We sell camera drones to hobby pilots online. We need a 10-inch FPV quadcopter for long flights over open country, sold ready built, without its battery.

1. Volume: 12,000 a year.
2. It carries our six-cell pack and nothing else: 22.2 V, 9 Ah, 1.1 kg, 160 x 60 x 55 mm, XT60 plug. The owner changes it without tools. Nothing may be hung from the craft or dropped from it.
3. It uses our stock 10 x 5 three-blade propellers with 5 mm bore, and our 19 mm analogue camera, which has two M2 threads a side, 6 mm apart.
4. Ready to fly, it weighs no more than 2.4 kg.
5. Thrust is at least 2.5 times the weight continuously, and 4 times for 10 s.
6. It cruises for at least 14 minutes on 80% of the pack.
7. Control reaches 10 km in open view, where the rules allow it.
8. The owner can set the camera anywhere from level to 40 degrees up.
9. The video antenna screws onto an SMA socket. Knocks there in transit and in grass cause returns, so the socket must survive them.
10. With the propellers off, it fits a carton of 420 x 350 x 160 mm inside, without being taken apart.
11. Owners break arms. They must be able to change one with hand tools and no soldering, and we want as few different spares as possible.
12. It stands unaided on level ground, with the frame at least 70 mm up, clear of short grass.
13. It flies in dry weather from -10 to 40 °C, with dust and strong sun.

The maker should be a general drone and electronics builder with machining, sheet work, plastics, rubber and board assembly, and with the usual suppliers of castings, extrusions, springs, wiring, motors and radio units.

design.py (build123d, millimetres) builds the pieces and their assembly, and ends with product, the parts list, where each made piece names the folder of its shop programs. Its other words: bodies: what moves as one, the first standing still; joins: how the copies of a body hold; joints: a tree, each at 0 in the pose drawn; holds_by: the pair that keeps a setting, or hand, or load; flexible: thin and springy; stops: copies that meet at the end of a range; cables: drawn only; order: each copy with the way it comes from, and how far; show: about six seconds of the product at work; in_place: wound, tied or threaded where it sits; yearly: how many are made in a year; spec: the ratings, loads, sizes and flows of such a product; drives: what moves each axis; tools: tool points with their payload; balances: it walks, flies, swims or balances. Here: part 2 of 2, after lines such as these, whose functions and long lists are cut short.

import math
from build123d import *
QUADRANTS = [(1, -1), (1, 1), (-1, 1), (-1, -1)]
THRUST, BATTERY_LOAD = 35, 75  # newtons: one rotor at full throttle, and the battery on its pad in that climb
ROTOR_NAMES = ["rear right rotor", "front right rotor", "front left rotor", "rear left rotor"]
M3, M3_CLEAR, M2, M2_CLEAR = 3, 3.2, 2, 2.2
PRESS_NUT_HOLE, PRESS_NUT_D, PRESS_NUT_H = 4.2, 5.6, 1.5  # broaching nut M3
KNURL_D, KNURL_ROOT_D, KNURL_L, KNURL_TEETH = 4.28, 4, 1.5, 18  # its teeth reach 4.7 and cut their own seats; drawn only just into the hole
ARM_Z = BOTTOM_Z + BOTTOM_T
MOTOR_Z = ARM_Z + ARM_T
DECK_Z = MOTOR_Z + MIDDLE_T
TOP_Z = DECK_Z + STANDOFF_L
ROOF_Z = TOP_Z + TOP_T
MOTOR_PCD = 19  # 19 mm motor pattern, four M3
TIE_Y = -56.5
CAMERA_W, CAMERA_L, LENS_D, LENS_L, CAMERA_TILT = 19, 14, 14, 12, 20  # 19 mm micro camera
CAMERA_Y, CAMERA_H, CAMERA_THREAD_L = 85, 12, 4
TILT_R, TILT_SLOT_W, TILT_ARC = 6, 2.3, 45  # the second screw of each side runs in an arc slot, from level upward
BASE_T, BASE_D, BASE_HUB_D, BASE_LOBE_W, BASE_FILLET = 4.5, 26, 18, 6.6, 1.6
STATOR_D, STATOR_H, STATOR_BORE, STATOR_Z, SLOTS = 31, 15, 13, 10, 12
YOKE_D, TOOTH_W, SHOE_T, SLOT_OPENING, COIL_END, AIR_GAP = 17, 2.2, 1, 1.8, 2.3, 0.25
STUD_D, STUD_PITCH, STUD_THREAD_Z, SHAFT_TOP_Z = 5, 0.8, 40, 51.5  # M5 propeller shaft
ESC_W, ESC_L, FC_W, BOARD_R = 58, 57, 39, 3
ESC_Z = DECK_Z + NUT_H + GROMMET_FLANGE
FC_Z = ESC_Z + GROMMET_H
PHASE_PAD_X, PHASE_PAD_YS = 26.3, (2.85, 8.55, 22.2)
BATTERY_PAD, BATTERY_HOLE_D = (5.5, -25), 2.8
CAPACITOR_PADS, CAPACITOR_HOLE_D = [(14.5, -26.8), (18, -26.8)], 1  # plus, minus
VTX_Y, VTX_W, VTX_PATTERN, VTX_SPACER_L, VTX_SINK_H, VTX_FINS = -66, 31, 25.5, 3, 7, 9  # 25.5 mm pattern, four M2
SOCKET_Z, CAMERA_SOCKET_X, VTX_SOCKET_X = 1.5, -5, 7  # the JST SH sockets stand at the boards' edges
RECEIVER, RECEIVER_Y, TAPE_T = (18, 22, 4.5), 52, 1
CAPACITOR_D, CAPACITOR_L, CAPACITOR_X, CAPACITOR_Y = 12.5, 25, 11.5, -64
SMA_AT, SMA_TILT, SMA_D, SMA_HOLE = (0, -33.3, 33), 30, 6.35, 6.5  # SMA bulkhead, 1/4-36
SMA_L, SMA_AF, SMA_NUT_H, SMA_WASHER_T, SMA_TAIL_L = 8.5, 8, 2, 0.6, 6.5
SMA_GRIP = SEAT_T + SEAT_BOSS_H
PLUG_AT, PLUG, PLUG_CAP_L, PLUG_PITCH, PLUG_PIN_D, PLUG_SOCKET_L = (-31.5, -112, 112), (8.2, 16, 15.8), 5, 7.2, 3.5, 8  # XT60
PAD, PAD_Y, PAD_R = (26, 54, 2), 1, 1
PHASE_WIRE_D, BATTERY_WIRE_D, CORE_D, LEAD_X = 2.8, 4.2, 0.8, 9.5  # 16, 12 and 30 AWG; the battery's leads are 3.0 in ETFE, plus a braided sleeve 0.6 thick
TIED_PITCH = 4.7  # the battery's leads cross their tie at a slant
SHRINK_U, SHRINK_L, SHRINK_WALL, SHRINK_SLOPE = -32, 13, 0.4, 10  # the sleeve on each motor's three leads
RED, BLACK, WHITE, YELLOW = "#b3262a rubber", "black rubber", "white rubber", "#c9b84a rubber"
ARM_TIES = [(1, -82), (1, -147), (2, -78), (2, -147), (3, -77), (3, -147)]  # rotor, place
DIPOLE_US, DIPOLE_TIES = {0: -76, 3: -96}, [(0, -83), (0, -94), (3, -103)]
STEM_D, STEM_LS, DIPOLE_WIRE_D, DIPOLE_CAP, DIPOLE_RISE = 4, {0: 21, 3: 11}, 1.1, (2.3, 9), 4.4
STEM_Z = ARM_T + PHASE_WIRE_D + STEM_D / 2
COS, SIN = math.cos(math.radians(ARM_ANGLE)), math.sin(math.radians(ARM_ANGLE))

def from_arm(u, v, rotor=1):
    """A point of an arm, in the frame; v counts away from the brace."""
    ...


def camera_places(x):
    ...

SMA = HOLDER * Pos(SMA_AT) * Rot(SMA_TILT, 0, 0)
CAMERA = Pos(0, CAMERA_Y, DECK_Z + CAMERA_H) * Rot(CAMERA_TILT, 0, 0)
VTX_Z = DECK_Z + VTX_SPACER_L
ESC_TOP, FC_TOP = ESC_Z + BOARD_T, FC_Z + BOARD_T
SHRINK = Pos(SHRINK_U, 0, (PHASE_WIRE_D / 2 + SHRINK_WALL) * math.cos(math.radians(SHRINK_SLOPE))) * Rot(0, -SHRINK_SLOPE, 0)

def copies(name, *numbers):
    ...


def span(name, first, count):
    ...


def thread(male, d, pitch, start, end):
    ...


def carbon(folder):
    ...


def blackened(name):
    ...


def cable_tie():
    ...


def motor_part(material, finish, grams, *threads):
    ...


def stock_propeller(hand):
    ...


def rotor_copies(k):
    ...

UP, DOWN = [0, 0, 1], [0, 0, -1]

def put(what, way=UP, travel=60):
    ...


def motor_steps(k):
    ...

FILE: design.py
def cable(d, finish, *points, ends_on="frame"):
    bodies = ["frame"] * (len(points) - 1) + [ends_on]
    return {"d": d, "finish": finish, "through": [[body, [round(v, 2) for v in at], [round(v, 3) for v in way]] for body, (at, way) in zip(bodies, points)]}


def phase_lead(rotor, lane):
    """From under the winding, through its sleeve and along the arm, to its pad. Lane 0 lies toward the brace."""
    sx, sy = QUADRANTS[rotor]
    v, inward, lying = (lane - 1) * PHASE_WIRE_D, (-sx * COS, -sy * SIN, 0), MOTOR_Z + PHASE_WIRE_D / 2
    along = lambda u, z, fall=0: ((*from_arm(u, v, rotor), z), (*inward[:2], -fall))
    sleeved = [along(at.X, MOTOR_Z + at.Z, math.tan(math.radians(SHRINK_SLOPE))) for at in ((SHRINK * Pos(x, 0, 0)).position for x in (SHRINK_L, 0))]
    pad_y, pad_z = PHASE_PAD_YS[lane], ESC_TOP + PHASE_WIRE_D / 2
    bend = [[((37.3, 31, -4.5), (-0.15, -1, 0.35)), ((35.5, 13, -0.3), (-0.25, -1, 0.1))],
            [((34.2, 33, -4.3), (-0.2, -1, 0.4)), ((32.3, 18, -0.2), (-0.15, -1, 0.1))],
            [((31, 35, -2.6), (-0.35, -1, 0.5))]][lane]
    sweep_in = [((sx * x, sy * y, pad_z + z), (sx * a, sy * b, c)) for (x, y, z), (a, b, c) in bend]
    last = (-sx * (1.6, 1, 0.3)[lane], -sy, 0)
    return cable(PHASE_WIRE_D, BLACK, along(-12, MOTOR_Z + STATOR_Z - COIL_END - PHASE_WIRE_D / 2, 0.4), *sleeved, along(-42, lying), along(-100, lying), along(-147, lying),
                 *sweep_in, ((sx * PHASE_PAD_X, sy * pad_y, pad_z), last))


def dipole_lead(rotor):
    """From the receiver, under the speed controller and out along a rear arm."""
    sx, sy = QUADRANTS[rotor]
    outward, beside, z = (sx * COS, sy * SIN, 0), 1.5 * PHASE_WIRE_D + 0.7, DECK_Z + 1
    stem_end = DIPOLE_US[rotor] - STEM_LS[rotor]
    return cable(1.1, BLACK, ((sx * 6, RECEIVER_END, DECK_Z + 3), (0, -1, 0)), ((sx * 5.5, 31, DECK_Z + 2.7), (0, -1, 0)), ((sx * 10.3, 21, z), (0, -1, 0)), ((sx * 10.3, -19, z), (0, -1, 0)),
                 ((sx * 15, -31, z), (sx * 0.3, -1, 0)), ((sx * 21, -43, z), (sx, -0.8, -0.1)), ((*from_arm(-150, beside, rotor), MOTOR_Z + 0.6), outward),
                 ((*from_arm(stem_end - 16, beside, rotor), MOTOR_Z + 3), (outward[0], outward[1], 0.3)), ((*from_arm(stem_end, 0, rotor), ARM_Z + STEM_Z), outward))


def transmitter_lead(k, finish):
    """One of five wires, from the flight controller's rear edge in a loop behind the side cover."""
    x, out = VTX_SOCKET_X + k - 2, 0.9 * k
    return cable(CORE_D, finish, ((x, -FC_W / 2, FC_TOP + SOCKET_Z), (0, -1, 0)), ((x + 1, -22.5, 116), (0.4, 0, 1)), ((18, -22.5, 125.5 - out), (1, -0.1, 0)),
                 ((26.5 - out, -27, 119), (0, -0.6, -1)), ((21.5 - out, -38, 107), (-0.6, -1, -0.5)), ((9 - k, VTX_Y + VTX_W / 2, VTX_Z + 3), (0, -1, 0)))


def camera_lead(x, finish):
    return cable(CORE_D, finish, ((CAMERA_SOCKET_X + x, FC_W / 2, FC_TOP + SOCKET_Z), (0, 1, 0)), ((x - 3, 45, 113), (0, 1, 0)), ((x, 64, 103.5), (0, 1, -0.4)),
                 ((CAMERA_BACK * Pos(x, 0, 0)).position, Plane(CAMERA_BACK).y_dir), ends_on="camera")


def receiver_lead(x, finish):
    return cable(CORE_D, finish, ((x - CAMERA_SOCKET_X, FC_W / 2, FC_TOP + SOCKET_Z), (0, 1, 0)), ((x + 3, 31, 112), (-0.3, 1, -0.2)), ((x + 0.5, 36.5, 103), (-0.1, 0.05, -1)),
                 ((x, RECEIVER_END, DECK_Z + 3), (0, 1, 0)))


def plug_end(side):
    return Vector(PLUG_AT) + (0, PLUG[1] + PLUG_CAP_L, side * PLUG_PITCH / 2), (0, -1, 0)


def capacitor_lead(k, finish):
    """A sleeved leg, round the outside of the standoff."""
    start = (CAPACITOR_X, CAPACITOR_Y + CAPACITOR_L, TOP_Z - CAPACITOR_D / 2 + (-2.5, 2.5)[k])
    way = [((14.3, -34, 115.5), (0.3, 0.6, -0.7)), ((15.5, -32.5, 120), (0.4, 0.7, -0.7))][k]
    return cable(1.4, finish, (start, (0, 1, 0)), way, ((*CAPACITOR_PADS[k], ESC_TOP), DOWN))


def harness_wire(k, finish):
    """Both sockets hang under their boards and face forward, so each pin meets the pin of its own number."""
    x, low, high = 3.5 - k, ESC_Z - SOCKET_Z, FC_Z - SOCKET_Z
    return cable(CORE_D, finish, ((x, ESC_L / 2, low), (0, 1, 0)), ((x, (ESC_L + high - low) / 2, (low + high) / 2), UP), ((x, ESC_L / 2, high), (0, -1, 0)), ((x, FC_W / 2, high), (0, -1, 0)))


RECEIVER_END, TIED_Z = RECEIVER_Y - RECEIVER[1] / 2, TOP_Z - BATTERY_WIRE_D / 2
TILT_PLAY = round(math.degrees((TILT_SLOT_W - M2) / 2 / TILT_R), 1)
TILT_RANGE = [-CAMERA_TILT - TILT_PLAY, TILT_ARC - CAMERA_TILT + TILT_PLAY]
SMA_TAIL, CAMERA_BACK = SMA * Pos(0, 0, -SMA_GRIP - SMA_TAIL_L), CAMERA * Pos(0, -CAMERA_L / 2, 0)

# Supply rails
#   Battery, 22.2 V (25.2 V full): XT60, two 12 AWG leads in braided sleeves, speed controller; the capacitor lies across its pads.
#     The craft hovers on 12 A and cruises on 27 A. Plug and leads bear 60 A for good and 120 A for 10 s.
#     As usual on such craft there is no fuse: the flight controller reads the shunts, and holds the sum of the four motors to 120 A, after 10 s to 60 A.
#     That leaves 100 N of thrust for a climb and 63 N for good, against a weight of 21 N; to roll or pitch, two motors may take their peak while the others ease off.
#     The speed controller reports its temperature: from 90 degrees C the limit falls steadily, to 25 A at 110, which leaves 35 N to land on.
#   Motors 1 to 4, 30 A rated and 60 A peak: one bridge each on the speed controller, three 16 AWG silicone leads each. No brakes and no encoders.
#     These are the windings' currents: four motors at their rated torque turn the propellers at 10,500 rpm and draw 77 A from the battery.
#     The speed controller carries 80 A for good, and 30 A in any bridge (1.6 A a via). At 120 A each 3 W shunt takes 0.3 W, and the current signal is 0.9 V of its 3.3.
#   10 V 0.4 A and 3.3 V 0.4 A, made on the speed controller: its gate drivers and its four controllers.
#   9 V 1 A, made on the flight controller: video transmitter. 5 V 1 A: camera and receiver. 3.3 V 0.5 A: processor, gyro, barometer.
#   The eight-wire harness, pin 1 to pin 1, brings battery voltage, the current signal and telemetry up, and takes the four throttle signals down.
#   Stop: the radio's switch and the failsafe stop all four bridges through the receiver's lead; the XT60 isolates.
cables = [
    *[phase_lead(rotor, lane) for rotor in range(4) for lane in range(3)],
    cable(BATTERY_WIRE_D, RED, ((*BATTERY_PAD, ESC_TOP), UP), ((3, -29, 115), (-0.3, -0.6, 0.9)), ((-1.5, -42, 123), (-0.35, -1, 0.2)), ((TIED_PITCH / 2 - LEAD_X, TIE_Y, TIED_Z), (-0.4, -1, 0)),
          ((-18, -73, 120.5), (-0.8, -0.8, -0.65)), plug_end(-1)),
    cable(BATTERY_WIRE_D, BLACK, ((-BATTERY_PAD[0], BATTERY_PAD[1], ESC_TOP), UP), ((-3.8, -29, 113.5), (0.1, -0.6, 0.9)), ((-6.2, -42, 122), (-0.35, -1, 0.3)),
          ((-TIED_PITCH / 2 - LEAD_X, TIE_Y, TIED_Z), (-0.5, -1, 0)), ((-26.5, -72, 122), (-0.65, -1, -0.35)), plug_end(1)),
    capacitor_lead(0, RED), capacitor_lead(1, BLACK),
    *[harness_wire(k, finish) for k, finish in enumerate((RED, BLACK, *6 * [WHITE]))],
    *[transmitter_lead(k, finish) for k, finish in enumerate((RED, BLACK, YELLOW, BLACK, WHITE))],
    *[camera_lead(1 - k, finish) for k, finish in enumerate((RED, BLACK, YELLOW))],
    *[receiver_lead(1.5 - k, finish) for k, finish in enumerate((RED, BLACK, WHITE, YELLOW))],
    dipole_lead(0), dipole_lead(3),
    cable(2.5, "#b98a6a plastic", ((0, VTX_Y - VTX_W / 2, VTX_Z + 2), (0, -1, 0)), ((0, -101, 96.5), (0, -1, -0.1)), ((-5, -113, 94), (-0.6, -1, 0.25)), ((-7.5, -120, 100), (0.1, -0.45, 1)),
          (SMA_TAIL.position, Plane(SMA_TAIL).z_dir)),
]

product = {
    "name": "10-inch FPV quadcopter drone",
    "yearly": 12000,
    "pieces": {
        "Middle plate": carbon("middle_plate"), "Bottom plate": carbon("bottom_plate"), "Top plate": carbon("top_plate"),
        "Arm": carbon("arm"), "Brace": carbon("brace"), "Camera plate": carbon("camera_plate"),
        "Standoff": {"folder": "standoff", "material": "aluminium 6061-T6", "finish": "black anodised"},
        "Speed controller": {"folder": "speed_controller", "material": "FR4", "finish": "black plastic"},
        "Flight controller": {"folder": "flight_controller", "material": "FR4", "finish": "black plastic"},
        "Heat spreader": {"folder": "heat_spreader", "material": "aluminium 5052-H32", "finish": "black anodised"},
        "Antenna holder": {"folder": "antenna_holder", "material": "TPU", "finish": "#222325 plastic"},
        "Battery pad": {"folder": "battery_pad", "material": "rubber EPDM", "finish": "#303233 plastic"},
        "Side cover": {"folder": "side_cover", "material": "foam", "finish": "#2c2d2f plastic"},
        "Foot": {"folder": "foot", "material": "ASA", "finish": "black plastic"},
        "Motor base": motor_part("aluminium 7075", "black anodised", 16, *[thread(False, M3, 0.5, hole.position, hole.position + (0, 0, BASE_T)) for hole in PolarLocations(MOTOR_PCD / 2, 4, 45)]),
        "Stator core": motor_part("silicon steel", "#3d4a3a paint", 32), "Stator winding": motor_part("copper", "copper", 16), "Bell": motor_part("aluminium and steel", "black anodised", 42),
        "Shaft": motor_part("stainless steel", "stainless steel", 8, thread(True, STUD_D, STUD_PITCH, (0, 0, STUD_THREAD_Z), (0, 0, SHAFT_TOP_Z))),
        "Lead sleeve": {"bought": "heat-shrink tube 8 x 13", "material": "polyolefin", "finish": "dark grey plastic", "grams": 0.1, "flexible": True},
        "Propeller CCW": stock_propeller("anticlockwise"), "Propeller CW": stock_propeller("clockwise"),
        "Thermal pad": {"bought": "thermal gap pad 5 x 50 x 2, 3 W/mK, adhesive on both faces", "material": "silicone", "finish": "dark grey plastic", "grams": 1.2},
        "Plate screw, thread lock": blackened("ISO7380 M3x8"),
        "Foot screw, nylon patch": blackened("ISO7380 M3x8"),
        "Arm bolt, thread lock": blackened("ISO7380 M3x16"), "Root screw, thread lock": blackened("ISO7380 M3x20"), "Stack screw, thread lock": blackened("ISO7380 M3x30"),
        "Motor screw, thread lock": blackened("ISO4762 M3x12"), "Brace screw, thread lock": {"bought": "ISO7380 M3x12"},
        "Camera screw, nylon patch": blackened("ISO4762 M2x5"), "Transmitter screw": blackened("ISO4762 M2x12"),
        "Press nut": {"bought": "broaching nut M3 for laminate, knurled shank, for a 4.2 mm hole", "material": "steel", "finish": "blackened steel", "grams": 0.3,
                      "threads": [thread(False, M3, 0.5, (0, 0, -KNURL_L), (0, 0, PRESS_NUT_H))]},
        "Stack nut": blackened("ISO4032 M3"), "Stack lock nut": blackened("ISO10511 M3"),
        "Propeller nut": {"bought": "flanged nylon-insert lock nut M5, DIN 6926", "material": "steel, class 8", "finish": "zinc steel", "grams": 2.2,
                          "threads": [thread(False, STUD_D, STUD_PITCH, (0, 0, 0), (0, 0, 7))]},
        "Transmitter lock nut": {"bought": "aluminium nylon-insert lock nut M2", "material": "aluminium", "finish": "#a8549c paint", "grams": 0.1,
                                 "threads": [thread(False, M2, 0.4, (0, 0, 0), (0, 0, 3))]},
        "Transmitter spacer": {"bought": "aluminium round spacer M2 x 3, plain, outside 4", "material": "aluminium", "finish": "black anodised", "grams": 0.1},
        "Grommet": {"bought": "silicone damping grommet M3 for a 4 mm hole, 40 Shore A", "material": "silicone", "finish": "black rubber", "grams": 0.2},
        "Camera": {"bought": "micro FPV camera 19 mm, analogue, 5 V 0.6 W", "material": "ABS", "finish": "black plastic", "grams": 9,
                   "threads": [thread(False, M2, 0.4, place.position, (place * Pos(0, 0, -CAMERA_THREAD_L)).position) for place in camera_places(CAMERA_W / 2)]},
        "Video transmitter": {"bought": "video transmitter 5.8 GHz with heat sink, 9 V 6 W", "material": "aluminium", "finish": "black anodised", "grams": 16},
        "Receiver": {"bought": "radio receiver 868/915 MHz, two antennas, sleeved, 5 V 0.5 W", "material": "FR4", "finish": "black plastic", "grams": 3},
        "Foam tape": {"bought": "double-sided foam tape 15 x 20 x 1", "material": "foam", "finish": "dark grey plastic", "grams": 0.1},
        "Right dipole": {"bought": "T dipole antenna 868/915 MHz on its coaxial lead", "material": "copper", "finish": "black plastic", "grams": 3},
        "Left dipole": {"bought": "T dipole antenna 868/915 MHz on its coaxial lead", "material": "copper", "finish": "black plastic", "grams": 3},
        "SMA socket": {"bought": "SMA bulkhead socket on an RG316 lead", "material": "brass", "finish": "gold", "grams": 3,
                       "threads": [thread(True, SMA_D, 0.706, (0, 0, -SMA_GRIP), (0, 0, SMA_L))]},
        "SMA lock washer": {"bought": "SMA lock washer 1/4", "material": "brass", "finish": "gold", "grams": 0.2},
        "SMA nut": {"bought": "SMA nut 1/4-36", "material": "brass", "finish": "gold", "grams": 0.4, "threads": [thread(False, SMA_D, 0.706, (0, 0, 0), (0, 0, SMA_NUT_H))]},
        "Capacitor": {"bought": "low-ESR electrolytic capacitor 1000 uF 35 V, 12.5 x 25", "material": "aluminium", "finish": "#5f7599 plastic", "grams": 4.5},
        "Battery plug": {"bought": "XT60H plug, 60 A", "material": "PA6", "finish": "#c9b322 plastic", "grams": 1.6},
        "Battery plug pin": {"bought": "XT60H plug, 60 A", "material": "brass", "finish": "gold", "grams": 1.2},
        "Battery plug cap": {"bought": "XT60H plug, 60 A", "material": "PA6", "finish": "black plastic", "grams": 0.5},
        "Strap": {"bought": "battery strap 20 x 300, hook and loop, with steel buckle", "material": "fabric", "finish": "black fabric", "grams": 6, "flexible": True},
        "Strap buckle": {"bought": "battery strap 20 x 300, hook and loop, with steel buckle", "material": "steel", "finish": "nickel", "grams": 1.1},
        **{name: cable_tie() for name in ("Arm tie", "Uncut tie", "Dipole tie", "Capacitor tie", "Lead tie")},
    },
    "bodies": {"frame": ["Middle plate-1"], **{name: rotor_copies(k) for k, name in enumerate(ROTOR_NAMES)}, "camera": ["Camera-1", *span("Camera screw, nylon patch", 1, 4)]},
    "joins": [
        *[[nut, "Middle plate-1", "press"] for nut in span("Press nut", 1, 8)],
        *[[nut, f"Brace-{k // 4 + 1}", "press"] for k, nut in enumerate(span("Press nut", 9, 8))],
        *[[nut, "Bottom plate-1", "press"] for nut in span("Press nut", 17, 4)],
        *[[pad, held, "glue"] for pad in span("Thermal pad", 1, 2) for held in ("Speed controller-1", "Heat spreader-1")],
        *[["Antenna holder-1", post, "press"] for post in span("Standoff", 7, 2)],
        ["Side cover-1", "Heat spreader-1", "glue"],  # acrylic adhesive, as on the battery pad
        ["Battery pad-1", "Top plate-1", "glue"], ["Foam tape-1", "Middle plate-1", "glue"], ["Receiver-1", "Foam tape-1", "glue"],
        *[[f"Arm tie-{k + 1}", f"Arm-{rotor + 1}", "tie"] for k, (rotor, _) in enumerate(ARM_TIES)], ["Uncut tie-1", "Arm-1", "tie"],
        *[[f"Dipole tie-{k + 1}", held, "tie"] for k, (rotor, _) in enumerate(DIPOLE_TIES) for held in (f"Arm-{rotor + 1}", "Left dipole-1" if rotor else "Right dipole-1")],
        ["Capacitor tie-1", "Top plate-1", "tie"], ["Capacitor tie-1", "Capacitor-1", "tie"], ["Lead tie-1", "Top plate-1", "tie"],
        ["Strap-1", "Top plate-1", "tie"],  # it passes under the plate, and is closed only round a battery
    ],
    "joints": [*[{"name": name, "type": "hinge", "on": "frame", "moves": name, "at": [*from_arm(0, 0, k), MOTOR_Z + STATOR_Z + STATOR_H / 2], "axis": DOWN if k % 2 else UP}
                 for k, name in enumerate(ROTOR_NAMES)],
               {"name": "camera tilt", "type": "hinge", "on": "frame", "moves": "camera", "at": list(CAMERA.position), "axis": [1, 0, 0], "range": TILT_RANGE,
                "holds_by": ["Camera screw, nylon patch-3", "Camera plate-1"]}],
    "stops": [{"joint": "camera tilt", "at": end, "between": ["Camera screw, nylon patch-3", "Camera plate-1"]} for end in TILT_RANGE],
    # 0.0106 N m an ampere at 30 A and 60 A. The propeller takes 0.32 N m at 10,500 rpm, and 0.56 N m at 14,000 rpm, where it lifts 33 N
    "drives": [{"joint": name, "by": [f"Stator core-{k + 1}", f"Bell-{k + 1}"], "rated": 0.32, "peak": 0.64, "speed": 84000} for k, name in enumerate(ROTOR_NAMES)],
    "tools": [{"on": "Battery pad-1", "at": [0, PAD_Y, ROOF_Z + PAD[2]], "payload_kg": 1.1}],  # no other load is rated; the six-cell 9 Ah battery
    "balances": True,
    "cables": cables,
    "order": [
        {"put": ["Middle plate-1"]}, put(span("Press nut", 1, 8)), put(span("Stack screw, thread lock", 1, 4), DOWN), put(span("Stack nut", 1, 4)),
        *[put(arm, DOWN) for arm in span("Arm", 1, 4)],
        {"group": "bottom plate", "steps": [{"put": ["Bottom plate-1"]}, put(span("Press nut", 17, 4))]}, put("@bottom plate", DOWN), put(span("Arm bolt, thread lock", 1, 8), DOWN),
        *[step for n in (1, 2) for step in ({"group": f"brace {n}", "steps": [{"put": [f"Brace-{n}"]}, put(span("Press nut", 5 + 4 * n, 4), DOWN)]}, put(f"@brace {n}", DOWN))],
        put(span("Brace screw, thread lock", 1, 8)),
        put(span("Standoff", 1, 8)), put(span("Root screw, thread lock", 1, 4) + span("Plate screw, thread lock", 1, 4), DOWN),
        *[step for k in range(4) for step in motor_steps(k)], {"put": span("Lead sleeve", 1, 4), "in_place": "threaded"},
        put(span("Transmitter spacer", 1, 4)), put("Video transmitter-1"), put(span("Transmitter screw", 1, 4)), put(span("Transmitter lock nut", 1, 4), DOWN),
        # The dipoles' leads are laid on the open deck
        put("Foam tape-1"), put("Receiver-1"), put(["Right dipole-1", "Left dipole-1"]),
        {"put": [*span("Arm tie", 1, len(ARM_TIES)), "Uncut tie-1", *span("Dipole tie", 1, len(DIPOLE_TIES))], "in_place": "tied"},

        # Plug and capacitor are soldered on at the bench, and the harness is plugged in; the motors' leads are soldered from above before the flight controller goes on
        {"group": "speed controller", "steps": [{"put": ["Speed controller-1"]}, put(["Battery plug-1", "Battery plug cap-1", *span("Battery plug pin", 1, 2)]), put("Capacitor-1"),
                                                put(span("Grommet", 1, 4)), put(span("Thermal pad", 1, 2)), put("Heat spreader-1")]}, put("@speed controller"),
        {"group": "flight controller", "steps": [{"put": ["Flight controller-1"]}, put(span("Grommet", 5, 4))]}, put("@flight controller"), put(span("Stack lock nut", 1, 4)), put("Side cover-1"),
        {"group": "camera", "steps": [{"put": ["Camera-1"]}, put("Camera plate-1", (1, 0, 0)), put("Camera plate-2", (-1, 0, 0)),
                                      put(copies("Camera screw, nylon patch", 1, 3), (1, 0, 0)), put(copies("Camera screw, nylon patch", 2, 4), (-1, 0, 0))]}, put("@camera"),
        {"group": "holder", "steps": [{"put": ["Antenna holder-1"]}, put("SMA socket-1", -Plane(SMA).z_dir), put("SMA lock washer-1", Plane(SMA).z_dir), put("SMA nut-1", Plane(SMA).z_dir)]}, put("@holder"),
        {"group": "top plate", "steps": [{"put": ["Top plate-1"]}, put("Battery pad-1")]}, put("@top plate"), put(span("Plate screw, thread lock", 5, 8)),
        {"put": ["Capacitor tie-1", "Lead tie-1"], "in_place": "tied"}, {"put": ["Strap-1", "Strap buckle-1"], "in_place": "threaded"},
        put("Foot-1", DOWN), put(span("Foot screw, nylon patch", 1, 4), DOWN),
        put(span("Propeller CCW", 1, 2) + span("Propeller CW", 1, 2)), put(span("Propeller nut", 1, 4)),
    ],
    "show": [{"move": {name: 360 for name in ROTOR_NAMES}, "seconds": 1.5},
             {"move": {name: 2160 for name in ROTOR_NAMES}, "seconds": 2.5, "steady": True},
             {"move": {name: 3240 if k % 2 else 3960 for k, name in enumerate(ROTOR_NAMES)}, "seconds": 2, "steady": True}],
    "spec": {"grams": 1000, "volts": 22.2,
             "loads": [*[{"on": f"Bell-{n}", "newtons": THRUST, "way": UP} for n in range(1, 5)], {"on": "Battery pad-1", "newtons": BATTERY_LOAD, "way": DOWN}]},
}
